**Hand-over after the visit to a contract peptide laboratory**

The customer makes peptides to order and builds its own bench equipment. Its chemists add reagents by hand, around the clock. They want a benchtop peptide synthesizer: six resin vessels side by side, fed by a carousel syringe dosing unit. They will build 25 a year. It is a premium product: reliable dosing comes before cost, but cost is still looked at.

**What it must do**
- Hold 36 filled syringes and empty any of them into any vessel. The next syringe is in place within 20 s.
- Dose to 0.1 mL. A stiff plunger needs 60 N, and a jammed one may see 100 N.
- Hold 50 mL of liquid in each vessel. Vessels come off by hand.
- Mix with nitrogen, wash and drain each vessel. A vessel stays on and tight at 1 bar under a blocked filter.

**What it must fit**
- Disposable two-part 20 mL syringes: barrel 21.8 mm across and 90 long, bore 20.1, finger wings 30, thumb plate 25, plunger 101 long, Luer nozzle 5.4 to 8 mm off centre.
- A fume cupboard bay 360 mm wide, 500 deep and 650 high, with everything that sticks out.
- 230 V mains, 100 W. House nitrogen at 0.3 bar, a vented solvent bottle and a waste can, all on hoses. Recipes come over the network.

**What it must stand**
- DMF and piperidine, dripped and spilled daily. A leak must stop the flow and stay away from the mains.
- A hand leaning on the carousel's rim with 200 N.
- IEC 61010-1. No moving part may press a hand with more than 150 N.

**Handling**
- 25 kg at most.
- Their own fitters want to reach everything that wears with hand tools, without taking the dosing part off.

The designer's answer:

**What the syringes dictate**

A 20.1 mm bore has 317 mm², so 1 mL is 3.15 mm of plunger and a full syringe is 63 mm. The 0.1 mL target is 0.3 mm of travel. With liquid, 36 syringes weigh about 1.1 kg (36 x 20 g of liquid, 36 x 11 g of plastic). Three loads size the structure: 100 N on a plunger, 200 N on the carousel's rim, and 1 bar under a vessel's filter.

**Thirty-six syringes in 360 mm**

The obvious carousel is one ring. At a pitch of 28 mm its radius is 28 / (2 sin 5°) = 161 mm, so the thumb plates reach 346 mm across. That just fits and needs no gears. But the pushing arm must reach 161 mm, the vessels move outward with the nozzles, and the syringes' inertia more than doubles.

I put six syringes in each of six round holders instead, on a 100 mm radius, in a carousel 305 mm across. The syringe to be emptied is always the innermost, 72 mm from the axis.

Each holder must then turn too. Six small motors on a turning table would need slip rings. Gears do it without: each holder has 60 teeth and runs round a sun of 70, at module 1.5. One carousel turn gives a holder 70/60 of a turn, which is one syringe further. After six turns all 36 have passed the presser. The furthest syringe is three turns away, or 12 s at 90°/s.

**Fixed vessels, turning column**

Each vessel has a drain tube, so the vessels stand still. A central column carries the sun gear and the presser, and turns to the chosen vessel. A gantry over the carousel would stand in the way of loading.

The column needs 300° for six stations. Two pins allow 347° and stop its cables from winding up. The liquid falls within 5 mm of a vessel's centre, into a 65 mm bowl.

Column and carousel each have a NEMA 17 motor in the base and a GT2 belt from 20 to 120 teeth, so a station is one motor turn. The motor's 0.5 N m gives 0.5 x 6 x 0.95 = 2.8 N m. The loaded carousel, roughly 4.4 kg at 104 mm, has 0.048 kg m²; reaching 90°/s in 0.2 s takes 0.4 N m. The rest is for friction.

Notches of six widths in an index disc name the station. A magnet in one black holder meets a switch once in six turns, and so fixes the syringe count.

**Pushing a plunger**

A Tr8x1.5 screw in the column drives a carriage on an MGN12 rail. At about 30% efficiency, 100 N needs 100 x 1.5 / (2π x 0.3) = 80 N mm, and the motor has 280. The screw locks itself, so no brake is needed. A full step is 0.0075 mm, or 2.4 microlitres.

The tip hangs 58.5 mm from the screw, which puts 5.9 N m on the rail block; blocks of this size are rated near 36. The 5 mm aluminium arm is weakest across the two screws that hold it to the carriage: 100 N x 36.5 mm on 71 mm³ gives 51 MPa. Even doubled at the edges of the holes, that is under half of the 240 MPa at which 6061-T6 yields.

The tip is 22 mm across. Neighbouring plungers stand 28 mm away, so it passes their thumb plates with 28 - 12.5 - 11 = 4.5 mm. A syringe can lean 0.15 mm in its 13.5 mm socket, which takes up to 1.8 mm of that.

A ring load cell between nut and carriage finds each plunger and feels obstacles in both directions.

**A hand on the rim**

200 N at 147.5 mm is 29.5 N m. The hub's two 6808 bearings are 90 mm apart and see 330 N each. The load then goes down the column shaft into a second pair only 29 mm apart, which sees 1.0 kN each. The static rating of this size is around 3.4 kN.

The machine does not tip: 200 N acts 33 mm outside the feet, 6.6 N m, against 20 N m from 18 kg.

A steel carousel 30 mm thick would weigh about 10 kg, even with its six holder holes. I use a polyethylene body between steel plates of 3 and 2 mm. The lower plate takes the presser's force.

**Vessels and liquids**

Cups and spigots are PTFE, which DMF and piperidine do not attack. A cup holds 68 mL to the brim. It screws onto its spigot by hand, M24 x 1.5, and an O-ring seals above the thread. At 1 bar the 21 mm seal bore lifts with 35 N, on 5 mm of thread.

A nine-way valve block joins the drains. Waste leaves at one end of its channel, nitrogen and solvent enter at the other, so a flush sweeps it all. A metering pump draws the solvent, so no solvent line stands under pressure when power is off.

A closed tray under the joints leads leaks to a sensor that stops pump and valves. A bulkhead parts the tray from the mains, and a rear gutter empties at the far corner from the inlet.

**Making 25 a year**

That is 150 cups and 150 holders, too few for moulds. Cups are turned. Holders are acetal: turned, bored and hobbed, with a timing hole that also sets their teeth at assembly. Cover, floor, deck and carousel plates are laser-cut 304, folded where needed. Most drive parts are laser-cut, turned or milled aluminium, to save weight. Only the sensor flag is printed, in nylon powder.

**Wiring**

Supply and motion board stand on the dry side. Two cables rise through the shaft's 22 mm bore, one to the presser motor and one to a sensor board in the column. They are clipped at both ends of the length that twists. The latching stop button opens the motor supply and leaves the computer running.

**Assembly and service**

Floor, tray, pumps and motion board come first. The drive is stacked on the bench and lowered in as one unit. Then follow deck plate, cover, carousel, sun, holders on setting pins, column, shell and cups.

For service the cups come off, the cover's eight screws and the deck plate's front screw come out, and the plate's other six are slackened. Springs lift it 3 mm, and the cover slides out forward. The motion board, valves, pumps and fittings are then open.

**Check against the brief**

- Any syringe to any vessel in 20 s: met by calculation. Raising the presser takes 97 / 20 = 4.9 s and turning 12 s, plus short ramps.
- 0.1 mL: to be tested. Steps are fine enough; barrel bores vary, so each batch is calibrated by weighing.
- 60 N, and 100 N on a jam: met by calculation from screw to arm. The 4 mm floor under the holder's sockets is to be tested.
- 50 mL: met, 68 mL to the brim. Unscrewing by hand is to be tested, as only 4.5 mm, and 2 mm at the foot, parts neighbouring cups; so are mixing, washing and draining.
- 1 bar under a blocked filter: thread and seal are sized for it; tightness, and the 0.3 mm lip that holds the filter down, are to be tested.
- Bay: met. 323 mm wide over the stop button, 434 deep over the needle valve, 557 high. Hoses have 66 mm behind. The hood must stay within the bay too, which leaves it 27 mm on each side of the carousel.
- 25 kg: the pieces add up to an estimated 18 kg. Within the limit, to be weighed with the hood.
- 100 W: to be measured. Electronics, fan, pumps and two valves take 28 W, which leaves 72 for motors and losses.
- 200 N on the rim: met at the bearings. Open at the 3 mm lower plate, only 24 mm wide between two holders: one such bridge alone would see 200 N x 61 mm on 36 mm³, or 340 MPa, and 304 yields near 210. How much the other bridges, the body and the top plate carry has to be worked out, and the plate thickened if that is too little; then it is to be tested.
- 150 N on a hand: missed. When a syringe is 75 mm from the axis, the gears bring it only 17 mm closer per radian of carousel, so a fingertip against the column may feel 2.8 / 0.017 = 165 N. The presser is held to 100 N only while its load cell works; the motor alone could push about 350 N. Closer in the gears press harder still, without limit at 72 mm, so less motor current is no cure. Before release, carousel and presser need a hood over them that cuts the motor supply when it is opened for loading. Only 93 mm of the bay is left above the column, so the hood cannot lift off: how it stands, opens and leaves the cups within reach has to be worked out. The model does not have this hood yet.
- IEC 61010-1, daily solvent and leak response: to be tested. The stop button and the slotted sensors are polycarbonate, which DMF attacks; they must change to another plastic first.
- Syringes: drawn to the brief's sizes. A barrel has only 0.15 mm of play in its socket, so several batches have to be tried.
- Around the clock: not shown. The life of gears, belts and lead nut has to be worked out.
- Recipes over the network: socket and computer are in the model, the software is not yet.
- Service without removing the dosing part: missed for the belts, the main bearings and the holders. Belts can be tensioned in place, but a new belt or bearing means lifting off column, carousel and deck plate. A holder comes out only with the column and the top plate off. Question for the buyer before release: is that acceptable for these three, or is a new drive layout worth its cost?
- Cost: not costed. The parts list must be priced for 25 machines before ordering.

Other weak spots come from my own choices. The column's slot has no bellows, so vapour gets in. Piperidine vapour can burn, and the fan draws it through the base too. Whether a spill or leak can make an ignitable mixture at the electrics, in column or base, has to be worked out before release; if it can, the vapour must be kept from them. Homing can take six turns. The presser cannot pull a plunger back, so a hanging drop may fall into a vessel it passes. That stays open: a way to shed or catch the drop must be found before release. Acetal does not stand strong acid, so acid cleavage belongs elsewhere.

design.py (build123d, millimetres) builds the pieces and their assembly, and ends with product, the parts list, where each made piece names the folder of its shop programs. Its other words: bodies: what moves as one, the first standing still; joins: how the copies of a body hold; joints: a tree, each at 0 in the pose drawn; stops: copies that meet at the end of a range; couples: gears, screws, belts and cables; cables: drawn only; order: each copy with the way it comes from, and how far; show: about six seconds of the product at work; planet: wheels on a carrier; yearly: how many are made in a year; spec: the ratings, loads, sizes and flows of such a product; drives: what moves each axis; tools: tool points with their payload; unit: two parts of one bought reducer or screw. Part 1 of 4:

FILE: design.py
"""Carousel syringe dosing unit on a six-vessel peptide synthesizer.

Six geared holders ride in a carousel round a column that carries the sun gear and the presser. Each turn of the
carousel against the column advances every holder by one syringe; the column turns to choose the vessel.
"""
import math
from functools import cache

from build123d import *


# ---------------------------------------------------------------- threads and screws
PITCH = {2.5: 0.45, 3: 0.5, 4: 0.7, 5: 0.8, 6: 1.0}
CLEAR = {3: 3.4, 4: 4.5, 5: 5.5}
CLINCH_HOLE = {3: 4.2, 4: 5.4}
SINK_D, MOUTH_D = 5.6, 4  # countersink for ISO 14581 M3, and the mouth of its thread under thin sheet
LEAD_IN, SEAT_TIGHT, SMALL_SEAT_TIGHT, SEAT_PLAY = 0.4, 0.02, 0.01, 0.02  # bearing seats
PORT_D, PORT_PITCH, PORT_CORE_D = 6.35, 0.907, 5.5  # 1/4-28 UNF flat-bottom fluid port
NEMA_SIDE, NEMA_HOLES, NEMA_PILOT = 42.3, 31, 22  # NEMA 17 face

# ---------------------------------------------------------------- base
SHEET, BEND_R, KNEE_R = 1.5, 1.5, 4
WIDTH, NOSE_WIDTH = 310, 244
REAR_Y, KNEE_Y, CORNER_Y, NOSE_Y = 157, -146, -193, -247
BOTTOM_Z, LIP_Z, DECK_Z = 10, 25, 120
FLOOR_Z, CEILING_Z = BOTTOM_Z + SHEET, DECK_Z - SHEET
SLOPE = math.atan2(DECK_Z - LIP_Z, KNEE_Y - NOSE_Y)
SLOPE_LENGTH = math.hypot(DECK_Z - LIP_Z, KNEE_Y - NOSE_Y)
BEND_OUT = BEND_R + SHEET
TONGUE_X = WIDTH / 2 - SHEET - 0.2  # the slope lies between the side walls with a hairline seam
WALL_TOP_Z = CEILING_Z - 0.3
NOTCH_Y, NOTCH_W, NOTCH_Z = -133.5, 1.5, 112  # bend relief at the end of each side wall
DECK_SLOT_W = 196  # open to the rear under the deck plate, so that the cover slides off forward
PILLARS = [(x, y) for x in (-145, 145) for y in (-124, 119)]
SIDE_SCREW_Y, SIDE_SCREW_Z = -68, 55
FLANGE_Y, FLANGE_Z, FLANGE_TAB_W, FLANGE_TAB_Z = (-184, 150), 35, 40, 63  # side flanges of the floor, with a tab for the side screw
FLANGE_PLAY = 0.4  # each side, under the sliding cover; the tabs spring out to it as the side screws close
BAR_W, BAR_H, BAR_LENGTH, BAR_FACE_X, BAR_TOP_X = 10, 8, 220, 100, 90  # the bar behind the lip's screws
NOSE_BAR = (NOSE_Y + SHEET + BAR_W / 2, FLOOR_Z + BAR_H / 2)
REAR_BAR = (REAR_Y - SHEET - BAR_W / 2, CEILING_Z - BAR_H / 2)
VENT_LENGTH = math.hypot((WIDTH - NOSE_WIDTH) / 2, CORNER_Y - NOSE_Y)
VENT_SPAN, VENT_GAP, VENT_INSET = (1, VENT_LENGTH - 3), 0.8, 1.5
VENT_SLOTS, VENT_FIRST, VENT_PITCH, VENT_W, VENT_FOOT, VENT_TALL, VENT_STEP = 5, 8, 10, 4, 6.5, 41, 8.2
VENT_FOOT_R = 0.5  # each slot is round at the top and square at its foot
FEET = [(-112, -205), (112, -205), (-116, 130), (116, 130)]
DECK_PLATE_R, DECK_PLATE_T, DECK_PLATE_HOLE_D = 124, 2, 76.2
DECK_PLATE_SCREWS = [(0, -109), (-BAR_TOP_X, REAR_BAR[0]), (BAR_TOP_X, REAR_BAR[0])]
GASKET_T, GASKET_GAP, GASKET_W, GASKET_R = 1.5, 1, 8, -DECK_PLATE_SCREWS[0][1]  # squeezed by a third
DECK_POSTS = [(x, y) for x in (-50, 50) for y in (-46, 46)]  # their screws lie under the cups
DECK_PLATE_LOW = DECK_Z + GASKET_GAP
DECK_PLATE_Z = DECK_PLATE_LOW + DECK_PLATE_T
DECK_LIFT, POST_NECK_D = 3, 8  # with its screws slackened, four springs raise the deck plate and take its gasket off the cover
DECK_SPRING_D, DECK_SPRING_WIRE, DECK_SPRING_COILS, DECK_SPRING_FREE, DECK_SPRING_H = 10.6, 1, 4, 22, 15  # 17 N each as fitted, 10 N when raised

# ---------------------------------------------------------------- display (Raspberry Pi 7 inch)
GLASS, GLASS_R, GLASS_T, PICTURE = (193, 111), 7, 1.5, (155, 86)
DISPLAY_DOWN, WINDOW_GAP = 68.5, 0.5
DISPLAY_X, DISPLAY_LUG_Y, DISPLAY_DEPTH, DISPLAY_SCREW_Y = 63.1, 32.8, 8.5, 61.5
BRIDGE_W, BRIDGE_H, BRIDGE_LENGTH, BRIDGE_SPAN = 10, 10, 131, 114
PI_HOLES, PI_DEPTH = [(x, y) for x in (-29, 29) for y in (-24.5, 24.5)], 19

# ---------------------------------------------------------------- rear wall and floor fittings
INLET_AT, INLET_CUT, INLET_SCREW_X = (-118, 35), (47.5, 28), 30
FAN_AT, FAN_SIDE, FAN_T, FAN_HOLES, FAN_SLOTS = (-62, 80), 50, 15, 40, (22, 36, 42, 36, 22)
NETWORK_AT, WASTE_AT, GAS_AT, SOLVENT_AT = (100, 88), (34, 31.5), (56, 31.5), (78, 31.5)
GUTTER_HALF, GUTTER_OUT, GUTTER_MITRE, GUTTER_Z, GUTTER_LIP_H = 153, 16, 9, 105, 6.5  # it takes what runs off the deck's rear edge past the mains inlet
GUTTER_BACK, GUTTER_WALL, GUTTER_FLOOR, GUTTER_R, GUTTER_OUTLET_X, GUTTER_OUTLET_D = 3.5, 2, 1.5, 3.5, 140, 8
GUTTER_H, REAR_SEAL_H = DECK_Z - GUTTER_Z, 3  # the seal, squeezed by a third, closes the seam under the cover and the gaps beside the slot strip
STOP_AT, STOP_OUT = (WIDTH / 2, -146, 86), 13  # in the right side wall, beside the screen
STOP_D, NETWORK_D, UNION_D = 16, 20, 12
SUPPLY_AT, SUPPLY_SIZE, SUPPLY_HOLES_Y = (-125, 19.5), (30, 129, 97), (-32.5, 44.5)
EARTH_AT, COVER_EARTH_AT = (-130, 96), (-60, -102)  # one stud in the floor, one in the cover under the deck plate
EARTH_STUD, LUG_T, WASHER_T, EARTH_NUT_H = (4, 12), 0.8, 0.5, 3.2
BULKHEAD_X, BULKHEAD_Y, BULKHEAD_TOP, BULKHEAD_STEP = -91, (-78, 148), 103, (100, 58)  # between the wet parts and the mains
BULKHEAD_FOOT_W, BULKHEAD_FOOT_Y, BULKHEAD_SCREWS = 17, 126, [(-102, -55), (-102, 115)]
BULKHEAD_WING = (-32, -85.5, 44)  # it shields the motion board
ROOF_Y, ROOF_Z, ROOF_FOLD, ROOF_LENGTH, ROOF_RELIEF = (BULKHEAD_FOOT_Y, REAR_Y - SHEET - 0.3), 50, 85, 56, 2  # over the inlet's terminals, falling toward the wet side
EAVE_FOLD, EAVE_LENGTH = 45, 14  # along the bulkhead's top: it reaches past the edge of the cover's slot
BOARD_T = 1.6
MOTION_AT, MOTION_SIZE, MOTION_Z = (-93, -144), (92, 112), BOTTOM_Z + 8
MOTION_HOLES = [(x, y) for x in (-41, 41) for y in (-51, 51)]
MOTION_SOCKETS = {"supply": (-30, 49), "stop": (-18, 49), "fan": (-7, 50), "column index": (4, 50), "carousel index": (17, 50), "pump": (29, 50),
                  "carousel motor": (38, 33), "column motor": (38, 10), "presser motor": (38, -13), "valves": (38, -35), "column": (-9, 12), "computer": (-37, -34),
                  "leak": (-16, 19.5), "liquid": (-3, 19.5), "metering pump": (-19, 26.5)}
USB_AT = (-8, -54)
DRIVERS = [(14, MOTION_SOCKETS[f"{name} motor"][1]) for name in ("carousel", "column", "presser")]
DRIVER_SIZE, DRIVER_HEADER, DRIVER_CHIP, HEAT_SINK = (15.2, 20.3), 2.5, (9.7, 4.4, 1.1), (9, 9, 12)
DRIVER_H = DRIVER_HEADER + BOARD_T + DRIVER_CHIP[2]
TRAY_X, TRAY_Y, TRAY_LEG = (-89.5, 136.5), (-80.5, 150.5), (46, -122)  # closed, under every joint of the liquid's path; it holds a quarter of a litre
TRAY_H, TRAY_WALL, TRAY_FLOOR, TRAY_R, TRAY_PAD_D = 8, 3, 3, 9, 12
TRAY_NUT_ROOM_D = 8.5  # in a pad of the tray, round the nut of the right rear foot
SUMP_X, SUMP_Y, SUMP_W, SUMP_DEPTH = 96, (-110, 122), 12, 1  # a channel under the fittings leads the first 3 mL of a leak to the sensor
LEAK_SENSOR_AT, LEAK_NOSE_Y, LEAK_NOSE_GAP, LIQUID_SENSOR_AT = (SUMP_X, FEET[-1][1]), -16, 0.3, (66, -82)
VALVES_AT, PUMP_AT, METERING_AT, VALVE_PITCH, VALVE_COUNT = (116, -4), (116, -94), (116, 86), 16, 9
WASTE_PORT, GAS_PORT, SOLVENT_PORT = 0, 7, 8  # the six vessels lie between: solvent and gas sweep the whole channel to waste
VALVE_HOLES_Y, PUMP_HOLES_Y, PUMP_PORTS_Y, PUMP_PORT_H, FITTING_D, FITTING_OUT = (-40, 40), (-8, 8), (-6, 6), 16, 9.4, 21
VALVE_PLUG, PUMP_R, TUBE_D = (18, -62), 13.5, 3.2
WET_Z = FLOOR_Z + TRAY_H
VALVE_SCREWS = [(VALVES_AT[0], VALVES_AT[1] + y) for y in VALVE_HOLES_Y]
WET_SCREWS = VALVE_SCREWS + [(x, y + hole) for x, y in (PUMP_AT, METERING_AT) for hole in PUMP_HOLES_Y] + [LEAK_SENSOR_AT, LIQUID_SENSOR_AT]

# ---------------------------------------------------------------- the two belt drives
STANDOFF_H, DRIVE_T = 50, 8
DRIVE_Z = FLOOR_Z + STANDOFF_H
DRIVE_TOP = DRIVE_Z + DRIVE_T
DRIVE_HALF, DRIVE_ROUND_R, DRIVE_ARM_W, DRIVE_ARM_X, DRIVE_TAB_X, DRIVE_REAR_Y, DRAIN_HOLE_D = 54, 74, 30, 151, 32, 144, 12
PILLAR_D, PILLAR_H, PILLAR_STUD, PILLAR_FLATS, PILLAR_FLATS_H, PILLAR_THREAD = 12, CEILING_Z - DRIVE_TOP, 16, 10, 8, 9
DECK_POST_H, DECK_POST_STUD = DECK_PLATE_LOW - DRIVE_TOP, 10
BEARING_BORE, BEARING_OD, BEARING_W, BEARING_SHOULDER_D, SPACER_D = 40, 52, 7, 49.5, 45  # 6808-2RS
WAVE_SPRING = (51.5, 47, 1.5)
SHAFT_Z, SHAFT_TOP, SHAFT_HEAD_H, SHAFT_BORE, SHAFT_BOLT_R = 31, 216, 8, 22, 15.5
SHAFT_D, SHAFT_RELIEF_D, SHAFT_RAMP = BEARING_BORE - SEAT_PLAY, 39.5, 1  # g6 seats, relieved between them
COLUMN_STOP_AZIMUTH, CROSS_PIN, FIXED_PIN = 108, (14, 24), 30  # a pin across the shaft's head (inner end, length) meets one in the housing's flange
SHORT_SPACER, LONG_SPACER = 22, 83
HOUSING_Z = SHAFT_Z + SHAFT_HEAD_H
HOUSING_H = 2 * BEARING_W + SHORT_SPACER
HOUSING_D, HOUSING_FLANGE_D, HOUSING_FLANGE_T, HOUSING_BOLT_R = 60, 82, 8, 35
DRIVE_SEAT_D, SHAFT_SEAT_D, FLANGE_THREAD, DOWEL_DEPTH, DOWEL_TIGHT, DOWEL_SLIP = HOUSING_D + 0.1, BEARING_BORE + 0.04, 11, 7, 3.98, 4.05
BELT_PITCH, BELT_W, BELT_BACK, BELT_LINE, SMALL_TEETH, LARGE_TEETH = 2, 9, 0.6, 0.254, 20, 120  # GT2
SMALL_R, LARGE_R = (n * BELT_PITCH / math.tau - BELT_LINE for n in (SMALL_TEETH, LARGE_TEETH))
GROOVE, PULLEY_W, PULLEY_BOLT_R = (1.3, 0.75, 0.78), 11, 31  # a groove's mouth, floor and depth
PULLEY_MODULE, PULLEY_PRESSURE, PULLEY_SHIFT, PULLEY_BACKLASH = 0.6, 14.5, 3.2, 0.08  # a stock hob, set out to the GT2 rim
MOTOR_Y, TENSION = 105, 2  # belts of 360
COLUMN_PULLEY_BOSS, CAROUSEL_PULLEY_BORE, CAROUSEL_PULLEY_SPIGOT = 0.5, 48.5, BEARING_OD - 0.06
COLUMN_PULLEY_Z, CAROUSEL_PULLEY_Z = HOUSING_Z + HOUSING_H + COLUMN_PULLEY_BOSS, 97
SMALL_HUB_H = 7.5
KEY_W, KEY_LENGTH, KEY_SUNK, KEYWAY_W, KEYWAY_R = 5, 10, 3, 5.06, 22.3  # DIN 6885 5 x 5, hub way D10
DISC_D, DISC_T, DISC_PILOT_D, DISC_NOTCHES, DISC_NOTCH_DEPTH = 104, 1, 53, (2, 3, 4, 5, 6, 7), 6
POST_R, POST_SIZE, POST_SCREW_Y, POST_THREAD, POST_ANGLES = 58, (10, 16, 42), 4.5, 8, (210, 150)
FORK_HOLES, FORK_BASE = 19, 3
MOTOR_PLATE_T, MOTOR_PLATE_HOLES = 4, [(-27, 0), (27, 0), (-20, 30), (20, 30)]
MOTOR_PLATE_OUTLINE = [(-18, -22), (18, -22), (32, -5), (32, 25), (25, 37), (-25, 37), (-32, 25), (-32, -5)]
CAROUSEL_RISER = 14
HUB_Z, HUB_D, HUB_PILOT_D, HUB_RECESS = CAROUSEL_PULLEY_Z + PULLEY_W, 70, 55, 1.5
HUB_WAIST_D, HUB_WAIST_Z, HUB_WAIST_RAMP = 58, (140, 187), 7
CLIP_D, CLIP_T, CLIP_EYE, CLIP_POST = 8, 2.4, (10, 5.2), (-50, -10)  # a clip at each end of the length in which the column's cables twist
COLLAR_D, COLLAR_WALL, COLLAR_H = 76, 1.5, 16

# ---------------------------------------------------------------- vessels
STATIONS = 6
CUP_CIRCLE_R, CUP_D, CUP_H, CUP_WALL, CUP_LIFT = 77.5, 73, 46, 4, 2
CUP_FOOT_D, CUP_FOOT_H, CUP_FLARE_H = 75.5, 4, 6
CUP_FUNNEL_Z, FRIT_Z, FRIT_D, FRIT_T, FRIT_LIP, CUP_SUMP_D = 28, 18.5, 20, 3, 0.3, 14
CUP_RECESS_R, CUP_RECESS_H = (18, 31), 18  # under the cup, between its threaded boss and its wall
SPIGOT_D, SPIGOT_PITCH, SPIGOT_H, SPIGOT_FLANGE_D, CUP_DRAIN_D = 24, 1.5, 16, 30, 2  # each cup screws onto its spigot by hand, down to the flange
SPIGOT_THREAD_H, CUP_THREAD_H, THREAD_RELIEF, THREAD_DEPTH = 8.5, 7.5, 2.5, 1.1
SEAL_D, SPIGOT_PLAY, SEAL_LEAD_IN = 21, 0.1, (0.7, 1.2)  # the ring passes inside the cup's thread, and seals above it
O_RING, GLAND_D, GLAND_Z = (17.5, 2), 18, (11.8, 14.5)  # squeezed by 24%, and by 15% at the limits of all sizes
PILOT_D, PILOT_FLATS, PILOT_H, PILOT_PLAY = 23, 17, 1.8, 0.25  # a square that centres the spigot in the deck plate, and keeps it from turning when a cup is tightened
STEM_D, STEM_PITCH, STEM_H, PORT_DEPTH, PORT_FLOOR = 16, 1.5, 14, 7, 9
CUP_SPRING = (31.5, 16.3, 1.5)
CUP_Z = DECK_PLATE_Z + CUP_LIFT

# ---------------------------------------------------------------- carousel
CAROUSEL_D, CAROUSEL_Z, LOWER_PLATE_T, TOP_PLATE_T, BODY_H = 305, 203.5, 3, 2, 25
BODY_Z = CAROUSEL_Z + LOWER_PLATE_T
TOP_PLATE_Z = BODY_Z + BODY_H
CAROUSEL_TOP = TOP_PLATE_Z + TOP_PLATE_T
HOLDER_CIRCLE_R, HOLDER_D, CAROUSEL_SCREW_R, TOP_HOLE_D = 100, 82, 129.5, 110
BODY_D, BODY_FLOOR, BODY_BORE_D, GEAR_ROOM_R, SUN_ROOM_R, TIE_D, DRIP_HOLE_D = 304, 7, 76, 50.5, 108, 8, 76
MODULE, SUN_TEETH, HOLDER_TEETH, SHIFT, BACKLASH, GEAR_Z, GEAR_W = 1.5, 70, 60, 0.9, 0.15, 215, 16
SYRINGE_CIRCLE_R, SOCKET_D, SOCKET_DEPTH = 28, 21.95, 13.5
NOZZLE_SLOT_W, NOZZLE_OFFSETS = 5.2, (5.4, 8)  # takes an ISO 7886-1 eccentric nozzle, and turns each finger grip clear of the next
TIMING_D, TIMING_R, TIMING_ANGLE, TIMING_TOP = 5.9, 34, 150, 24  # a blind hole under each holder, for a setting pin
TIMING_EYE_D, TIMING_LUG_D, SUN_TIMING_R, MAGNET, TOOTH_CHAMFER = 6, 14, 44, (6, 10), 0.8
DRIP_ROOM_H = 9.5  # under the sockets, so that a hanging drop touches nothing
SUN_WEB_Z, SUN_RECESS_D, SUN_BOSS_D = (217, 223), 42, 100
BARREL_D, BARREL_BORE, BARREL_H, PLUNGER_H, THUMB_D = 21.8, 20.1, 90, 101, 25
GRIP_D, GRIP_WINGS, GRIP_TURN = 24.5, (30, 13), 200
THUMB_RIM, THUMB_RIBS, THUMB_RIB_PITCH, THUMB_RIB_TOP, THUMB_RIB_H = 1.5, 10, 2, 0.4, 0.2
SYRINGE_Z = CAROUSEL_TOP - SOCKET_DEPTH
PLUNGER_TOPS = {0: (None, 362, 396, 364, 359, 373), 1: (383, 392, 385, 342, 376, 369), 2: (376, 384, 377, 360, 365, 347),
                3: (376, 335, 355, 370, 345, 380), -2: (361, 374, 350, 378, 395, 352), -1: (391, 355, 380, 355, 374, 376)}

# ---------------------------------------------------------------- column: x along the arm, y across it
PRESSER_AZIMUTH, ARM_SKEW = -116.5, 18
PRESSER_R = HOLDER_CIRCLE_R - SYRINGE_CIRCLE_R
SHELL_D, SHELL_Z, SHELL_H, SLOT_ANGLES, SLOT_TOP, SLOT_R = 108, 234, 320, (-49, -9.5), 458.5, 2.5
SHELL_SEAM, SHELL_SEAM_GAP = 150, 0.2
SHELL_BORE = SHELL_D - 2 * SHEET
PLUG_D = SHELL_BORE - 0.4
SHELL_SCREW_ANGLES = [45 - ARM_SKEW + 90 * k for k in range(4)]
CAP_SCREW_Z, RING_SCREW_Z, CAP_T, CAP_R, CAP_PLUG_H, CAP_BORE = 549, 289, 2.5, 2, 11, 84
FOOT_H, FOOT_BOLT_R, RING_POST_THREAD = 14, 38, 9
HALL_R, HALL_D, HALL_PITCH, HALL_H, HALL_GAP = 47, 5, 0.5, 22, 0.5  # the black holder's magnet comes round to face this sensor once in six turns
HALL_ANGLE = (180 - TIMING_ANGLE + 5 * 360) * HOLDER_TEETH / SUN_TEETH - ARM_SKEW
FOOT_TOP = TOP_PLATE_Z + FOOT_H
RING_T, RING_BORE, RING_GAP_Y, RING_RISER, RING_POST_R, RING_POST_ANGLES = 8, 84, (-39, 16), 40, 46.5, (72, 162, 252)
SPINE_X, SPINE_Y, SPINE_H, SPINE_ARCH = (-32, 40), (2, 14), 215, (24, 36)
SPINE_MID = sum(SPINE_Y) / 2
SPINE_FOOT_X, SPINE_HEAD_X, SPINE_THREAD, SPINE_SCREW_SINK = (-18, 18, 35), (-23, 10), 10, (10, 6)
SPINE_FOOT_DOWELS_X, SPINE_HEAD_DOWELS_X = (-27, 26.5), (-10, 30)
HEAD_Z, HEAD_T, HEAD_X, HEAD_Y, HEAD_R = FOOT_TOP + SPINE_H, 12, (-32, 43), (-36, 14), 51
SCREW_AT, SCREW_Z = (10, -22), 320  # the screw hangs in the head plate's bearings, and its lower end is free
SCREW_COLLAR_D, SCREW_COLLAR_H, SCREW_FLATS, THRUST_FACE_D = 10, 4, 8, 9  # the collar bears on the lower inner ring, and a spanner holds it against the lock nut
MOUNT_H, MOUNT_BORE, MOUNT_WINDOW_D, MOUNT_SCREW_X, MOUNT_CORNERS = 34, NEMA_PILOT + 0.04, 20, 27, [(32, 6), (20, 20)]
COUPLING, PRESSER_SHAFT = (16, 5, 20), 10  # each shaft ends in its clamp, short of the beams
RAIL_Z, RAIL_LENGTH, RAIL_W, RAIL_PITCH, BLOCK_LENGTH, BLOCK_HOLES = 278, 170, 12, 25, 45.4, 20  # MGN12H
RAIL_HOLES_Z = [RAIL_Z + 10 + RAIL_PITCH * k for k in range(7)]
RAIL_PINS, RAIL_PIN_PROUD = [(SCREW_AT[0] - RAIL_W / 2 - 2, z) for z in (300, 425)], 2.5  # the rail's reference edge
STROKE, SCREW_LEAD = (-90, 7), 1.5  # from just over the barrels' rims to just under the top of the slot
CARRIAGE_X, CARRIAGE_Y, CARRIAGE_Z, CARRIAGE_H, CARRIAGE_R = (-7, 41), (-37, -11), 383, 50, 5
CARRIAGE_MID, CARRIAGE_AXIS = CARRIAGE_Z + CARRIAGE_H / 2, sum(CARRIAGE_Y) / 2
NUT_BORE_D, NUT_HOLE_R, FLAG_SCREW_Y, BLOCK_SINK_D = 10.4, 8, (-24, -17), 6
CARRIAGE_THREADS = {"cell": 9, "arm": 9, "flag": 6}
STOP_PIN_X = 20.5
STOP_PINS_Z = [CARRIAGE_MID + STROKE[0] - BLOCK_LENGTH / 2 - 2, CARRIAGE_MID + STROKE[1] + BLOCK_LENGTH / 2 + 2]
FLAG_X, FLAG_H, FLAG_EYE, LOOP_HOLE, SPINE_CLIP = -18, 8, (-13, -32), (-26, 350), (-13, 298)
LIMITS_Z = [CARRIAGE_MID + STROKE[0] + 2 - FLAG_H / 2, CARRIAGE_MID + STROKE[1] - 2 + FLAG_H / 2]
ARM_Z, ARM_T, ARM_COVER_H, ARM_NOSE_R, ARM_ROOT_X, ARM_WAIST_X = CARRIAGE_Z + CARRIAGE_H, 5, 12, 10, 24, 42
ARM_SCREWS = [(32, CARRIAGE_AXIS + y) for y in (-6.5, 6.5)]
ARM_COVER_SCREWS = [(44, CARRIAGE_AXIS + y) for y in (-8, 7.5)]
ARM_COVER_R, ARM_COVER_SINK_D = 1.5, 5.8
ARM_ROOM_H, ARM_ROOM_W, ARM_COVER_SINK = 5, 8, 5
TIP_Z, TIP_H, TIP_D, TIP_NECK_D, TIP_FOOT_H, TIP_FLARE_R = 401, 32, 22, 19, 10, 9
TIP_THREAD, LEAD_HOLE_D = 12, 2.4
CELL_D, CELL_H, CELL_BORE, CELL_STUD, CELL_PITCH = 24, 9, 10.8, (14, 8), 1  # between nut and carriage it feels whatever the arm meets, up or down
SENSE_SIZE, SENSE_Z, SENSE_RISER = (60, 60), 402, 8
SENSE_HOLES = [(x, y) for x in (-25, 25) for y in (-8, 8)]
SENSE_SOCKETS = {"column": (-16, -23), "lower limit": (3, -23), "load cell": (18, -23), "encoder": (-11, 23), "holder": (3, 23), "upper limit": (16, 23)}


def polar(radius, angle):
    return radius * math.cos(math.radians(angle)), radius * math.sin(math.radians(angle))


def circle_of(radius, count, start=0):
    return [polar(radius, start + 360 * k / count) for k in range(count)]


def square_of(side, at=(0, 0)):
    return [(at[0] + x * side / 2, at[1] + y * side / 2) for x, y in ((1, 1), (-1, 1), (-1, -1), (1, -1))]


def facing(point, way):
    """A place whose z points along way."""
    return Plane(origin=point, z_dir=way).location


def slope_z(y):
    return DECK_Z - (KNEE_Y - y) * math.tan(SLOPE)


TIP_AT = polar(PRESSER_R, -ARM_SKEW)
CUPS = circle_of(CUP_CIRCLE_R, STATIONS)
DISC_Z = (COLUMN_PULLEY_Z + PULLEY_W, CAROUSEL_PULLEY_Z - DISC_T)
POST_HOLES_Z = [[z + DISC_T / 2 + side * FORK_HOLES / 2 - DRIVE_TOP for side in (-1, 1)] for z in DISC_Z]
POST_SCREWS = [tuple(Vector(POST_R + POST_SIZE[0] / 2, y).rotate(Axis.Z, a))[:2] for a in POST_ANGLES for y in (-POST_SCREW_Y, POST_SCREW_Y)]
CAROUSEL_RISERS = [(x, MOTOR_Y + y) for x, y in MOTOR_PLATE_HOLES]
MOUNT_SCREWS = [(SCREW_AT[0] + side * MOUNT_SCREW_X, SCREW_AT[1]) for side in (-1, 1)]
DISC_SCREWS, HALL_AT, FIXED_PIN_AT = circle_of(PULLEY_BOLT_R, 3, -ARM_SKEW), polar(HALL_R, HALL_ANGLE), polar(HOUSING_BOLT_R, COLUMN_STOP_AZIMUTH)
RING_POSTS = [polar(RING_POST_R, a) for a in RING_POST_ANGLES]
FOOT_BOLTS, FOOT_DOWELS, SHAFT_DOWEL = circle_of(FOOT_BOLT_R, 4, 45), circle_of(FOOT_BOLT_R, 2, 90), polar(SHAFT_BOLT_R, 30)
LIMIT_SCREWS = [(FLAG_X + side * FORK_HOLES / 2, z) for z in LIMITS_Z for side in (-1, 1)]
SLOPE_PLANE = Plane(origin=(0, KNEE_Y, DECK_Z), x_dir=(1, 0, 0), z_dir=(0, -math.sin(SLOPE), math.cos(SLOPE)))
DISPLAY_SCREWS = [(x, y) for x in (-DISPLAY_X, DISPLAY_X) for y in (-DISPLAY_SCREW_Y, DISPLAY_SCREW_Y)]
DISPLAY_LUGS = [(x, y) for x in (-DISPLAY_X, DISPLAY_X) for y in (-DISPLAY_LUG_Y, DISPLAY_LUG_Y)]
SUPPLY_SCREWS = [(SUPPLY_AT[0], SUPPLY_AT[1] + y) for y in SUPPLY_HOLES_Y]
MOTION_SCREWS = [(MOTION_AT[0] + x, MOTION_AT[1] + y) for x, y in MOTION_HOLES]
INLET_SCREWS = [(INLET_AT[0] + side * INLET_SCREW_X, INLET_AT[1]) for side in (-1, 1)]
NOSE_BAR_SCREWS = [(side * BAR_TOP_X, NOSE_BAR[0]) for side in (-1, 1)]
LOW = (Align.CENTER, Align.CENTER, Align.MIN)
HIGH = (Align.CENTER, Align.CENTER, Align.MAX)


# ---------------------------------------------------------------- features that many pieces share
def half_section(*points):
    """The (radius, height) outline of a turned piece."""
    with BuildSketch(Plane.XZ) as section:
        Polygon(*points, align=None)
    return section.sketch


def tapped(d, depth, pitch=None):
    """A blind thread at the current places; its core hole goes three pitches deeper."""
    pitch = pitch or PITCH[d]
    Cylinder(d / 2, depth, align=HIGH, mode=Mode.SUBTRACT)
    Cylinder((d - pitch) / 2, depth + 3 * pitch, align=HIGH, mode=Mode.SUBTRACT)


def sunk(d, depth):
    """A plain hole at the current places."""
    Cylinder(d / 2, depth, align=HIGH, mode=Mode.SUBTRACT)


def reamed(d, depth):
    """A blind reamed hole at the current places, with the end of its drilled one."""
    drill = round(d - 0.2, 1)
    sunk(d, depth)
    sunk(drill, depth + 0.5)
    with Locations((0, 0, -depth - 0.5)):
        Cone(0, drill / 2, 0.3 * drill, align=HIGH, mode=Mode.SUBTRACT)


def countersunk(depth):
    """Clearance and countersink for an M3 flat head at the current places."""
    sunk(CLEAR[3], depth)
    Cone(CLEAR[3] / 2, SINK_D / 2, (SINK_D - CLEAR[3]) / 2, align=HIGH, mode=Mode.SUBTRACT)


def lead_in(d, size=LEAD_IN):
    """A chamfer on the mouth of a bore at the current places."""
    Cone(d / 2, d / 2 + size, size, align=HIGH, mode=Mode.SUBTRACT)


def tip_r(teeth):
    return MODULE * (teeth / 2 + 1 + SHIFT) - 0.2


def gear_outline(teeth, tip, module=MODULE, shift=SHIFT, backlash=BACKLASH, pressure=20):
    """Involute teeth, one of them on +x."""
    alpha, pitch_r = math.radians(pressure), module * teeth / 2
    involute = lambda a: math.tan(a) - a
    thickness = module * (math.pi / 2 + 2 * shift * math.tan(alpha)) - backlash
    half = lambda r: math.degrees(thickness / 2 / pitch_r + involute(alpha) - involute(math.acos(pitch_r * math.cos(alpha) / r)))
    root = pitch_r + module * (shift - 1.25)
    radii, step = (root, (root + tip) / 2, tip), 360 / teeth
    with BuildSketch() as outline:
        with BuildLine():
            for angle in (step * k for k in range(teeth)):
                ThreePointArc(*(polar(r, angle - half(r)) for r in radii))
                Line(polar(tip, angle - half(tip)), polar(tip, angle + half(tip)))
                ThreePointArc(*(polar(r, angle + half(r)) for r in radii[::-1]))
                Line(polar(root, angle + half(root)), polar(root, angle + step - half(root)))
        make_face()
    return outline.sketch


@cache
def pulley_outline():
    """120 hobbed grooves with open flanks, 0.03 clear of a GT2 belt's tooth."""
    return gear_outline(LARGE_TEETH, LARGE_R, PULLEY_MODULE, PULLEY_SHIFT, PULLEY_BACKLASH, PULLEY_PRESSURE)


def bend_section(plane):
    """A right-angle sheet bend whose outer corner is the plane's origin; its legs run along +x and +y."""
    with BuildSketch(plane) as section:
        with Locations((BEND_OUT, BEND_OUT)):
            Circle(BEND_OUT)
            Circle(BEND_R, mode=Mode.SUBTRACT)
        Rectangle(BEND_OUT, BEND_OUT, align=(Align.MIN, Align.MIN), mode=Mode.INTERSECT)
    return section.sketch


# ---------------------------------------------------------------- base
def side_wall_outline():
    """(y, z) of a side wall, from the end of its bend forward and round to the rear."""
    crest = KNEE_Y - (DECK_Z - WALL_TOP_Z) / math.tan(SLOPE)
    return [(NOTCH_Y, DECK_Z - BEND_OUT), (NOTCH_Y, NOTCH_Z), (NOTCH_Y - NOTCH_W, NOTCH_Z), (NOTCH_Y - NOTCH_W, WALL_TOP_Z), (crest, WALL_TOP_Z),
            (CORNER_Y, slope_z(CORNER_Y)), (CORNER_Y, BOTTOM_Z), (REAR_Y, BOTTOM_Z), (REAR_Y, DECK_Z - BEND_OUT)]


KNEE_SETBACK = (KNEE_R + SHEET) * math.tan(SLOPE / 2)
NOSE_SETBACK = (KNEE_R + SHEET) * math.tan((math.pi / 2 - SLOPE) / 2)
TAPER = ((KNEE_Y - CORNER_Y) / math.cos(SLOPE) + 2, SLOPE_LENGTH - NOSE_SETBACK)  # down the slope: where it starts and stops narrowing


def deck_shape(radius, rear_y):
    """Round at the front, and straight from the axis to the rear."""
    with BuildSketch() as shape:
        Circle(radius)
        Rectangle(2 * radius, rear_y, align=(Align.CENTER, Align.MIN))
    return shape.sketch


def make_cover():
    with BuildPart() as cover:
        # deck, slope and lip
        with BuildSketch(Plane.YZ) as profile:
            knee_in, nose_in = SHEET * math.tan(SLOPE / 2), SHEET * math.tan((math.pi / 2 - SLOPE) / 2)
            outer = [(KNEE_Y, DECK_Z), (NOSE_Y, LIP_Z)]
            inner = [(NOSE_Y + SHEET, LIP_Z - nose_in), (KNEE_Y + knee_in, CEILING_Z)]
            Polygon((REAR_Y, DECK_Z), *outer, (NOSE_Y, BOTTOM_Z), (NOSE_Y + SHEET, BOTTOM_Z), *inner, (REAR_Y, CEILING_Z), align=None)
            for corners, radius in ((outer, KNEE_R + SHEET), (inner, KNEE_R)):
                fillet([profile.vertices().sort_by_distance(c)[0] for c in corners], radius)
        extrude(amount=TONGUE_X, both=True)
        with BuildSketch(SLOPE_PLANE):
            Polygon((TONGUE_X, -TAPER[0]), (NOSE_WIDTH / 2, -TAPER[1]), (NOSE_WIDTH / 2, -170), (WIDTH, -170), (WIDTH, -TAPER[0]), align=None)
            mirror(about=Plane.YZ)
            with Locations((0, -DISPLAY_DOWN)):
                RectangleRounded(GLASS[0] + 2 * WINDOW_GAP, GLASS[1] + 2 * WINDOW_GAP, GLASS_R + WINDOW_GAP)
        extrude(amount=20, both=True, mode=Mode.SUBTRACT)
        # side walls, folded down from the deck
        for side in (-1, 1):
            with Locations((side * WIDTH / 2, (REAR_Y + NOTCH_Y) / 2, DECK_Z)):
                Box(2 * BEND_OUT, REAR_Y - NOTCH_Y, 2 * BEND_OUT, mode=Mode.SUBTRACT)
            with Locations((side * WIDTH / 2, NOTCH_Y - NOTCH_W / 2, DECK_Z)):
                Box(2 * BEND_OUT + 2, NOTCH_W, 2 * BEND_OUT, mode=Mode.SUBTRACT)
            corner = Plane(origin=(side * WIDTH / 2, REAR_Y, DECK_Z), x_dir=(-side, 0, 0), z_dir=(0, -side, 0))
            extrude(bend_section(corner), amount=REAR_Y - NOTCH_Y, dir=(0, -1, 0))
            with BuildSketch(Plane.YZ.offset(side * WIDTH / 2)):
                Polygon(*side_wall_outline(), align=None)
            extrude(amount=SHEET, dir=(-side, 0, 0))
        extrude(Pos(0, 0, CEILING_Z) * deck_shape(DECK_SLOT_W / 2, REAR_Y), amount=SHEET, mode=Mode.SUBTRACT)
        with Locations(facing(STOP_AT, (1, 0, 0))):
            sunk(STOP_D + 0.3, SHEET)
        with Locations((0, 0, DECK_Z)):
            with Locations(DECK_PLATE_SCREWS[0]):
                sunk(CLINCH_HOLE[3], SHEET)
            with Locations(COVER_EARTH_AT):
                sunk(EARTH_STUD[0], SHEET)
        with Locations(*(facing(*hole) for hole in cover_screws())):
            countersunk(2 * SHEET)
    return cover.part


def cover_screws():
    """Point and outward direction of each flat head in the cover: deck, sides, lip, display."""
    return ([((x, y, DECK_Z), (0, 0, 1)) for x, y in PILLARS]
            + [((side * WIDTH / 2, SIDE_SCREW_Y, SIDE_SCREW_Z), (side, 0, 0)) for side in (-1, 1)]
            + [((side * BAR_FACE_X, NOSE_Y, NOSE_BAR[1]), (0, -1, 0)) for side in (-1, 1)]
            + [(tuple(SLOPE_PLANE.from_local_coords((x, y - DISPLAY_DOWN))), tuple(SLOPE_PLANE.z_dir)) for x, y in DISPLAY_SCREWS])


def floor_walls():
    """Each wall that is folded up from the floor: start and direction of its outer foot line (anticlockwise), the span of its bend,
    and its outline and openings in (along, up). An opening is (centre, width, height, corner radius)."""
    inner_x, walls = WIDTH / 2 - SHEET, []
    lean = Vector((WIDTH - NOSE_WIDTH) / 2, NOSE_Y - CORNER_Y).normalized()
    vent_top = lambda t: slope_z(CORNER_Y + VENT_INSET * lean.X + t * lean.Y) - SHEET / math.cos(SLOPE) - VENT_GAP - BOTTOM_Z
    hole = lambda centre, d: (centre, d, d, d / 2)
    for side in (-1, 1):
        span = sorted(side * y for y in FLANGE_Y)
        front, back = (side * SIDE_SCREW_Y + way * FLANGE_TAB_W / 2 for way in (1, -1))
        outline = [(t, z - BOTTOM_Z) for t, z in ((span[1], FLANGE_Z), (front, FLANGE_Z), (front, FLANGE_TAB_Z), (back, FLANGE_TAB_Z), (back, FLANGE_Z), (span[0], FLANGE_Z))]
        walls.append(((side * (inner_x - FLANGE_PLAY), 0), (0, side), span, outline, [hole((side * SIDE_SCREW_Y, SIDE_SCREW_Z - BOTTOM_Z), CLINCH_HOLE[3])]))
        span = sorted(-side * t for t in VENT_SPAN)
        heights = [VENT_TALL - VENT_STEP * k for k in range(VENT_SLOTS)]
        slots = [((-side * (VENT_FIRST + VENT_PITCH * k), VENT_FOOT + h / 2), VENT_W, h, VENT_W / 2) for k, h in enumerate(heights)]
        slots += [((t, VENT_FOOT + VENT_W / 4), VENT_W, VENT_W / 2, VENT_FOOT_R) for (t, _), *size in slots]
        corner = (side * (WIDTH / 2 + VENT_INSET * lean.Y), CORNER_Y + VENT_INSET * lean.X)
        walls.append((corner, (lean.X, -side * lean.Y), span, [(t, vent_top(abs(t))) for t in span[::-1]], slots))
    half, wide, step, top = inner_x - 7, inner_x - 0.3, BEND_OUT + 1.5, CEILING_Z - 0.2 - BOTTOM_Z
    rear = lambda x, z: (-x, z - BOTTOM_Z)
    openings = [(rear(*INLET_AT), *INLET_CUT, 2), hole(rear(*NETWORK_AT), NETWORK_D + 0.3), *(hole(rear(*p), UNION_D + 0.3) for p in (GAS_AT, SOLVENT_AT, WASTE_AT))]
    openings += [hole(rear(*p), CLEAR[3]) for p in INLET_SCREWS + [(side * BAR_FACE_X, REAR_BAR[1]) for side in (-1, 1)]]
    openings += [hole(rear(*p), CLEAR[4]) for p in square_of(FAN_HOLES, FAN_AT)]
    openings += [(rear(FAN_AT[0] + 7 * (k - 2), FAN_AT[1]), VENT_W, h, VENT_W / 2) for k, h in enumerate(FAN_SLOTS)]
    outline = [(half, step), (wide, step), (wide, top - 1), (wide - 1, top), (1 - wide, top), (-wide, top - 1), (-wide, step), (-half, step)]
    return walls + [((0, REAR_Y), (-1, 0), [-half, half], outline, openings)]


def floor_outline():
    """The flat part of the floor, out to where its bends begin."""
    def ends(wall):
        (x, y), (u, v), span = wall[:3]
        return [(x + u * t - v * BEND_OUT, y + v * t + u * BEND_OUT) for t in span]
    flange, vent, rear = (ends(floor_walls()[k]) for k in (2, 3, 4))
    right = [(NOSE_WIDTH / 2 - 5, NOSE_Y + SHEET + 0.2), *vent, (flange[0][0] - 2, flange[0][1] - 2), *flange, rear[0]]
    return right + [(-x, y) for x, y in right[::-1]]


def floor_holes():
    return ([(p, CLEAR[5]) for p in PILLARS] + [(p, CLINCH_HOLE[4]) for p in FEET] + [(p, CLINCH_HOLE[3]) for p in MOTION_SCREWS] + [(EARTH_AT, EARTH_STUD[0])]
            + [(p, CLEAR[3]) for p in SUPPLY_SCREWS + NOSE_BAR_SCREWS + BULKHEAD_SCREWS] + [(p, CLEAR[4]) for p in WET_SCREWS])


def wall_sketch(span, outline, openings):
    with BuildSketch() as wall:
        Polygon((span[0], BEND_OUT), (span[1], BEND_OUT), *outline, align=None)
        for centre, w, h, r in openings:
            with Locations(centre):
                if w == h:
                    Circle(r, mode=Mode.SUBTRACT)
                elif w == 2 * r:
                    SlotOverall(h, w, rotation=90, mode=Mode.SUBTRACT)
                else:
                    RectangleRounded(w, h, r, mode=Mode.SUBTRACT)
    return wall.sketch


def make_floor():
    with BuildPart() as floor:
        with BuildSketch(Plane.XY.offset(BOTTOM_Z)):
            Polygon(*floor_outline(), align=None)
            for centre, d in floor_holes():
                with Locations(centre):
                    Circle(d / 2, mode=Mode.SUBTRACT)
        extrude(amount=SHEET, dir=(0, 0, 1))
        for start, (u, v), span, outline, openings in floor_walls():
            face = Plane(origin=(*start, BOTTOM_Z), x_dir=(u, v, 0), z_dir=(v, -u, 0))
            corner = Plane(origin=face.from_local_coords((span[0], 0)), x_dir=(-v, u, 0), z_dir=(u, v, 0))
            extrude(bend_section(corner), amount=span[1] - span[0], dir=(u, v, 0))
            extrude(face * wall_sketch(span, outline, openings), amount=SHEET, dir=(-v, u, 0))
    return floor.part


def bulkhead_outline():
    """(y, z) of the bulkhead's wall, from the bend of its foot to that of its wing."""
    (front, back), (step_y, step_z), (_, wing_y, wing_z), low = BULKHEAD_Y, BULKHEAD_STEP, BULKHEAD_WING, FLOOR_Z + BEND_OUT
    notch_y, notch_z = ROOF_Y[0] - ROOF_RELIEF, ROOF_Z - ROOF_RELIEF
    return [(back, low), (back, ROOF_Z), (ROOF_Y[0], ROOF_Z), (ROOF_Y[0], notch_z), (notch_y, notch_z), (notch_y, step_z), (step_y, step_z), (step_y, BULKHEAD_TOP), (front, BULKHEAD_TOP),
            (front, wing_z), (wing_y + BEND_OUT, wing_z), (wing_y + BEND_OUT, low)]


def bulkhead_flaps():
    """Eave and roof, folded over the mains side: the height and span of each bend, its angle, and the flap's outline in (y, out)."""
    (front, back), step_y = BULKHEAD_Y, BULKHEAD_STEP[0]
    eave = [(front, 0), (step_y, 0), (step_y, EAVE_LENGTH), (front, EAVE_LENGTH)]
    roof = [(ROOF_Y[0], 0), (ROOF_Y[1], 0), (ROOF_Y[1], ROOF_LENGTH), (ROOF_Y[0], ROOF_LENGTH)]
    return [(BULKHEAD_TOP, (front, step_y), EAVE_FOLD, eave), (ROOF_Z, (ROOF_Y[0], back), ROOF_FOLD, roof)]

def make_bulkhead():
    front, (wing_x, wing_y, wing_z), low, dry_x = BULKHEAD_Y[0], BULKHEAD_WING, FLOOR_Z + BEND_OUT, BULKHEAD_X - SHEET
    with BuildPart() as bulkhead:
        with BuildSketch(Plane.YZ.offset(dry_x)):
            Polygon(*bulkhead_outline(), align=None)
        extrude(amount=SHEET, dir=(1, 0, 0))
        # foot
        extrude(bend_section(Plane(origin=(BULKHEAD_X, front, FLOOR_Z), x_dir=(-1, 0, 0), z_dir=(0, 1, 0))), amount=BULKHEAD_FOOT_Y - front, dir=(0, 1, 0))
        with Locations((BULKHEAD_X - BULKHEAD_FOOT_W, front, FLOOR_Z)):
            Box(BULKHEAD_FOOT_W - BEND_OUT, BULKHEAD_FOOT_Y - front, SHEET, align=Align.MIN)
        with Locations(*((x, y, FLOOR_Z + SHEET) for x, y in BULKHEAD_SCREWS)):
            sunk(CLINCH_HOLE[3], SHEET)
        # wing
        extrude(bend_section(Plane(origin=(dry_x, wing_y, low))), amount=wing_z - low, dir=(0, 0, 1))
        with Locations((dry_x + BEND_OUT, wing_y, low)):
            Box(wing_x - dry_x - BEND_OUT, SHEET, wing_z - low, align=Align.MIN)
        # eave and roof
        for z, (start, end), fold, outline in bulkhead_flaps():
            hinge_line = Axis((dry_x - BEND_R, 0, z), (0, -1, 0))
            with BuildSketch(Plane.XY.offset(z)):
                with Locations((dry_x, start)):
                    Rectangle(SHEET, end - start, align=(Align.MIN, Align.MIN))
            revolve(axis=hinge_line, revolution_arc=fold)
            (x, rise), (u, v) = polar(BEND_R, fold), polar(1, fold)
            with BuildSketch(Plane(origin=(dry_x - BEND_R + x, 0, z + rise), x_dir=(0, 1, 0), z_dir=(u, 0, v))):
                Polygon(*outline, align=None)
            extrude(amount=SHEET, dir=(u, 0, v))
    return bulkhead.part


def pilot_outline(play=0):
    with BuildSketch() as pilot:
        Circle((PILOT_D + play) / 2)
        Rectangle(PILOT_FLATS + play, PILOT_FLATS + play, mode=Mode.INTERSECT)
    return pilot.sketch


def deck_plate_outline():
    with BuildSketch() as outline:
        add(deck_shape(DECK_PLATE_R, REAR_Y))
        fillet(outline.vertices().group_by(Axis.Y)[-1], 2)
        Circle(DECK_PLATE_HOLE_D / 2, mode=Mode.SUBTRACT)
        with Locations(*CUPS):
            add(pilot_outline(PILOT_PLAY), mode=Mode.SUBTRACT)
    return outline.sketch


def make_deck_plate():
    with BuildPart() as plate:
        extrude(deck_plate_outline(), amount=DECK_PLATE_T)
        with Locations(*((x, y, DECK_PLATE_T) for x, y in DECK_PLATE_SCREWS + DECK_POSTS)):
            countersunk(DECK_PLATE_T)
    return plate.part


def make_deck_gasket():  # closed-cell EPDM, stuck under the deck plate all round the cover's slot
    with BuildPart() as gasket:
        with BuildSketch():
            add(deck_shape(GASKET_R + GASKET_W / 2, REAR_Y))
            add(deck_shape(GASKET_R - GASKET_W / 2, REAR_BAR[0] - GASKET_W / 2), mode=Mode.SUBTRACT)
            with Locations(*DECK_PLATE_SCREWS):
                Circle(CLEAR[3] / 2, mode=Mode.SUBTRACT)
        extrude(amount=GASKET_T)
    return gasket.part


def make_slot_strip():  # closes the cover's slot over the rear bar, and carries the gasket across it
    with BuildPart() as strip:
        with BuildSketch() as outline:
            with Locations((0, SHEET / 2)):
                Rectangle(DECK_SLOT_W - 0.4, BAR_W + SHEET)
            chamfer(outline.vertices().group_by(Axis.Y)[0], 1)  # leads the cover's slot on
            with GridLocations(2 * BAR_TOP_X, 0, 2, 1):
                Circle(CLEAR[3] / 2, mode=Mode.SUBTRACT)
        extrude(amount=SHEET)
    return strip.part


def gutter_outline(inset=0):
    """Seen from above, with y out from the rear wall; the left end is mitred. With an inset, the trough."""
    half, out, lean = GUTTER_HALF - inset, GUTTER_OUT - inset, GUTTER_MITRE / (GUTTER_OUT - GUTTER_BACK)
    heel = inset * math.hypot(1, lean) - GUTTER_HALF
    back = [(half, GUTTER_BACK)] if inset else [(-half, 0), (half, 0)]
    with BuildSketch() as outline:
        Polygon(*back, (half, out), (heel + lean * (out - GUTTER_BACK), out), (heel, GUTTER_BACK), align=None)
        if inset:
            fillet(outline.vertices(), GUTTER_R)
    return outline.sketch


GUTTER_SCREWS = [(side * BAR_FACE_X, GUTTER_BACK, REAR_BAR[1] - GUTTER_Z) for side in (-1, 1)]
GUTTER_OUTLET = (GUTTER_OUTLET_X, (GUTTER_BACK + GUTTER_OUT - GUTTER_WALL) / 2)


def make_gutter():  # on the rear wall, under the deck's edge; it empties at the corner furthest from the mains
    along = (Align.CENTER, Align.MIN, Align.MIN)
    with BuildPart() as gutter:
        extrude(gutter_outline(), amount=GUTTER_LIP_H)
        Box(2 * GUTTER_HALF, GUTTER_BACK, GUTTER_H, align=along)
        extrude(Pos(0, 0, GUTTER_FLOOR) * gutter_outline(GUTTER_WALL), amount=GUTTER_H, mode=Mode.SUBTRACT)
        with Locations((0, 0, GUTTER_H - REAR_SEAL_H)):
            Box(2 * GUTTER_HALF, GASKET_GAP, REAR_SEAL_H, align=along, mode=Mode.SUBTRACT)
        with Locations(GUTTER_OUTLET):
            Hole(GUTTER_OUTLET_D / 2)
        with Locations(*(facing(p, (0, 1, 0)) for p in GUTTER_SCREWS)):
            sunk(CLEAR[3], GUTTER_BACK)
    return gutter.part


def make_edge_bar():  # ties the lip to the floor, and the deck to the rear wall
    with BuildPart() as bar:
        Box(BAR_LENGTH, BAR_W, BAR_H)
        with Locations(*(facing((side * BAR_FACE_X, 0, 0), (0, 1, 0)) for side in (-1, 1)), *((side * BAR_TOP_X, 0) for side in (-1, 1))):
            Hole(3 / 2)
        with Locations(*(facing((side * BAR_FACE_X, -BAR_W / 2, 0), (0, -1, 0)) for side in (-1, 1))):
            lead_in(3, (MOUTH_D - 3) / 2)
    return bar.part


def make_display_bridge():
    with BuildPart() as bridge:
        Box(BRIDGE_W, BRIDGE_LENGTH, BRIDGE_H, align=HIGH)
        Box(BRIDGE_W, BRIDGE_SPAN, DISPLAY_DEPTH - SHEET, align=HIGH, mode=Mode.SUBTRACT)
        with GridLocations(0, 2 * DISPLAY_SCREW_Y, 1, 2):
            Hole(3 / 2)
            lead_in(3, (MOUTH_D - 3) / 2)
        with GridLocations(0, 2 * DISPLAY_LUG_Y, 1, 2):
            Hole(CLEAR[3] / 2)
    return bridge.part


def pillar_profile(height, stud, neck=0):
    """A neck at the top takes a spring."""
    top_r = (POST_NECK_D if neck else PILLAR_D) / 2
    shoulder = [(PILLAR_D / 2, height - neck), (top_r, height - neck)] if neck else []
    return [(2, -stud), (2.5, 0.5 - stud), (2.5, -2), (1.9, -2), (1.9, 0), (PILLAR_D / 2 - 0.5, 0), (PILLAR_D / 2, 0.5), *shoulder, (top_r, height - 0.5), (top_r - 0.5, height)]


def pillar(height, stud, neck=0):
    with BuildPart() as post:
        revolve(half_section((0, -stud), *pillar_profile(height, stud, neck), (0, height)), Axis.Z)
        with Locations(*((0, side * (PILLAR_FLATS / 2 + 1), height - neck) for side in (-1, 1))):
            Box(PILLAR_D, 2, PILLAR_FLATS_H, align=HIGH, mode=Mode.SUBTRACT)
        with Locations((0, 0, height)):
            tapped(3, PILLAR_THREAD)
            lead_in(3, (MOUTH_D - 3) / 2)
    return post.part


def make_pillar():
    return pillar(PILLAR_H, PILLAR_STUD)


def make_deck_post():  # carries the deck plate and the cups, with or without the cover
    return pillar(DECK_POST_H, DECK_POST_STUD, DECK_SPRING_H)


def make_deck_spring():
    with BuildPart() as spring:
        Cylinder(DECK_SPRING_D / 2, DECK_SPRING_H, align=LOW)
        Hole(DECK_SPRING_D / 2 - DECK_SPRING_WIRE)
    return spring.part


def tray_outline(inset=0):
    """A leg reaches forward under the waste pump."""
    left, front, leg_x, leg_y = (v + inset for v in (TRAY_X[0], TRAY_Y[0], *TRAY_LEG))
    right, back = TRAY_X[1] - inset, TRAY_Y[1] - inset
    with BuildSketch() as outline:
        Polygon((left, front), (leg_x, front), (leg_x, leg_y), (right, leg_y), (right, back), (left, back), align=None)
        fillet(outline.vertices(), TRAY_R - inset)
    return outline.sketch


def tray_well():
    with BuildSketch() as well:
        add(tray_outline(TRAY_WALL))
        with Locations(*VALVE_SCREWS, LIQUID_SENSOR_AT):
            Circle(TRAY_PAD_D / 2, mode=Mode.SUBTRACT)
        with Locations(PUMP_AT, METERING_AT):
            SlotCenterToCenter(PUMP_HOLES_Y[1] - PUMP_HOLES_Y[0], TRAY_PAD_D, rotation=90, mode=Mode.SUBTRACT)
        with Locations((Vector(LEAK_SENSOR_AT) + Vector(FEET[-1])) / 2):
            SlotCenterToCenter(FEET[-1][0] - SUMP_X, TRAY_PAD_D, mode=Mode.SUBTRACT)
    return well.sketch


def tray_sump():
    with BuildSketch() as sump:
        with Locations((SUMP_X, sum(SUMP_Y) / 2)):
            SlotOverall(SUMP_Y[1] - SUMP_Y[0], SUMP_W, rotation=90)
    return sump.sketch


def make_drip_tray():
    with BuildPart() as tray:
        extrude(tray_outline(), amount=TRAY_H)
        extrude(Pos(0, 0, TRAY_FLOOR) * tray_well(), amount=TRAY_H, mode=Mode.SUBTRACT)
        extrude(Pos(0, 0, TRAY_FLOOR - SUMP_DEPTH) * tray_sump(), amount=SUMP_DEPTH, mode=Mode.SUBTRACT)
        for centres, d in ((WET_SCREWS, CLEAR[4]), (FEET[-1:], TRAY_NUT_ROOM_D)):
            with Locations(*centres):
                Hole(d / 2)
    return tray.part


def board_blank(size, holes):
    with BuildPart() as board:
        with BuildSketch():
            Rectangle(*size)
            with Locations(*holes):
                Circle(3.2 / 2, mode=Mode.SUBTRACT)
        extrude(amount=BOARD_T)
    return board.part


def make_motion_board():
    return board_blank(MOTION_SIZE, MOTION_HOLES)


def make_column_board():
    return board_blank(SENSE_SIZE, SENSE_HOLES)


# ---------------------------------------------------------------- drives
def motor_slot(width=CLEAR[3]):
    """The column's motor slides along y to tension its belt."""
    with BuildSketch() as slot:
        SlotCenterToCenter(2 * TENSION, width, rotation=90)
    return slot.sketch


def drive_plate_outline():
    front_y, rear_y = sorted({y for x, y in PILLARS})
    with BuildSketch() as outline:
        with Locations((0, front_y)):
            Rectangle(2 * DRIVE_HALF, rear_y - front_y, align=(Align.CENTER, Align.MIN))
            Rectangle(2 * DRIVE_TAB_X, DRIVE_REAR_Y - front_y, align=(Align.CENTER, Align.MIN))
        with Locations((0, front_y), (0, rear_y)):
            Rectangle(2 * DRIVE_ARM_X, DRIVE_ARM_W)
        Circle(DRIVE_ROUND_R)
        fillet(outline.vertices().filter_by(lambda v: abs(v.Y) > 1), 4)
        with Locations(*(p for p in CUPS if abs(p[1]) > 1)):
            Circle(DRAIN_HOLE_D / 2, mode=Mode.SUBTRACT)
        with Locations((0, MOTOR_Y - 3)):
            RectangleRounded(45, 54, 4, mode=Mode.SUBTRACT)
        with Locations((0, -MOTOR_Y)):
            add(motor_slot(NEMA_PILOT + 0.4), mode=Mode.SUBTRACT)
    return outline.sketch


def make_drive_plate():
    with BuildPart() as plate:
        extrude(drive_plate_outline(), amount=DRIVE_T)
        for centre in square_of(NEMA_HOLES, (0, -MOTOR_Y)):
            extrude(Pos(centre) * motor_slot(), amount=DRIVE_T, mode=Mode.SUBTRACT)
        for centres, d in (([(0, 0)], DRIVE_SEAT_D), (PILLARS, CLEAR[5]), (circle_of(HOUSING_BOLT_R, 6), CLEAR[4]), (POST_SCREWS, CLEAR[3]), (CAROUSEL_RISERS + [CLIP_POST], 4), (DECK_POSTS, 5)):
            with Locations(*centres):
                Hole(d / 2)
    return plate.part


def make_motor_plate():
    with BuildPart() as plate:
        with BuildSketch() as outline:
            Polygon(*MOTOR_PLATE_OUTLINE, align=None)
            fillet(outline.vertices(), 3)
            Circle(NEMA_PILOT / 2 + 0.15, mode=Mode.SUBTRACT)
            with Locations(*square_of(NEMA_HOLES)):
                Circle(CLEAR[3] / 2, mode=Mode.SUBTRACT)
            with Locations(*MOTOR_PLATE_HOLES):
                SlotCenterToCenter(TENSION, CLEAR[4], rotation=90, mode=Mode.SUBTRACT)
        extrude(amount=MOTOR_PLATE_T)
    return plate.part


def bearing_bore(height, low, high):
    """A 6808 seat (diameter, depth) at each end, with a lead-in, and the shoulder between them; from the top down."""
    (low_r, low_z), (high_r, high_z), shoulder = (low[0] / 2, low[1]), (high[0] / 2, height - high[1]), BEARING_SHOULDER_D / 2
    return [(high_r + LEAD_IN, height), (high_r, height - LEAD_IN), (high_r, high_z), (shoulder, high_z), (shoulder, low_z), (low_r, low_z), (low_r, LEAD_IN), (low_r + LEAD_IN, 0)]


SLIDING_SEAT = (BEARING_OD + SEAT_PLAY, BEARING_W + WAVE_SPRING[2])
HOUSING_BORE = bearing_bore(HOUSING_H, SLIDING_SEAT, (BEARING_OD - SEAT_TIGHT, BEARING_W))
HOUSING_FLANGE_Z = DRIVE_Z - HOUSING_Z
HOUSING_PROFILE = [(HOUSING_D / 2 - 0.5, 0), (HOUSING_D / 2, 0.5), (HOUSING_D / 2, HOUSING_FLANGE_Z - HOUSING_FLANGE_T), (HOUSING_FLANGE_D / 2, HOUSING_FLANGE_Z - HOUSING_FLANGE_T),
                   (HOUSING_FLANGE_D / 2, HOUSING_FLANGE_Z), (HOUSING_D / 2, HOUSING_FLANGE_Z), (HOUSING_D / 2, HOUSING_H - 1), (HOUSING_D / 2 - 1, HOUSING_H)]


def make_bearing_housing():
    with BuildPart() as housing:
        revolve(half_section(*HOUSING_PROFILE, *HOUSING_BORE), Axis.Z)
        with PolarLocations(HOUSING_BOLT_R, 6):
            Hole(4 / 2)
        with Locations(FIXED_PIN_AT):
            Hole(DOWEL_TIGHT / 2)
    return housing.part


HUB_H = BODY_Z - HUB_Z
HUB_BORE = bearing_bore(HUB_H, (BEARING_OD - SEAT_TIGHT, BEARING_W + HUB_RECESS), SLIDING_SEAT)
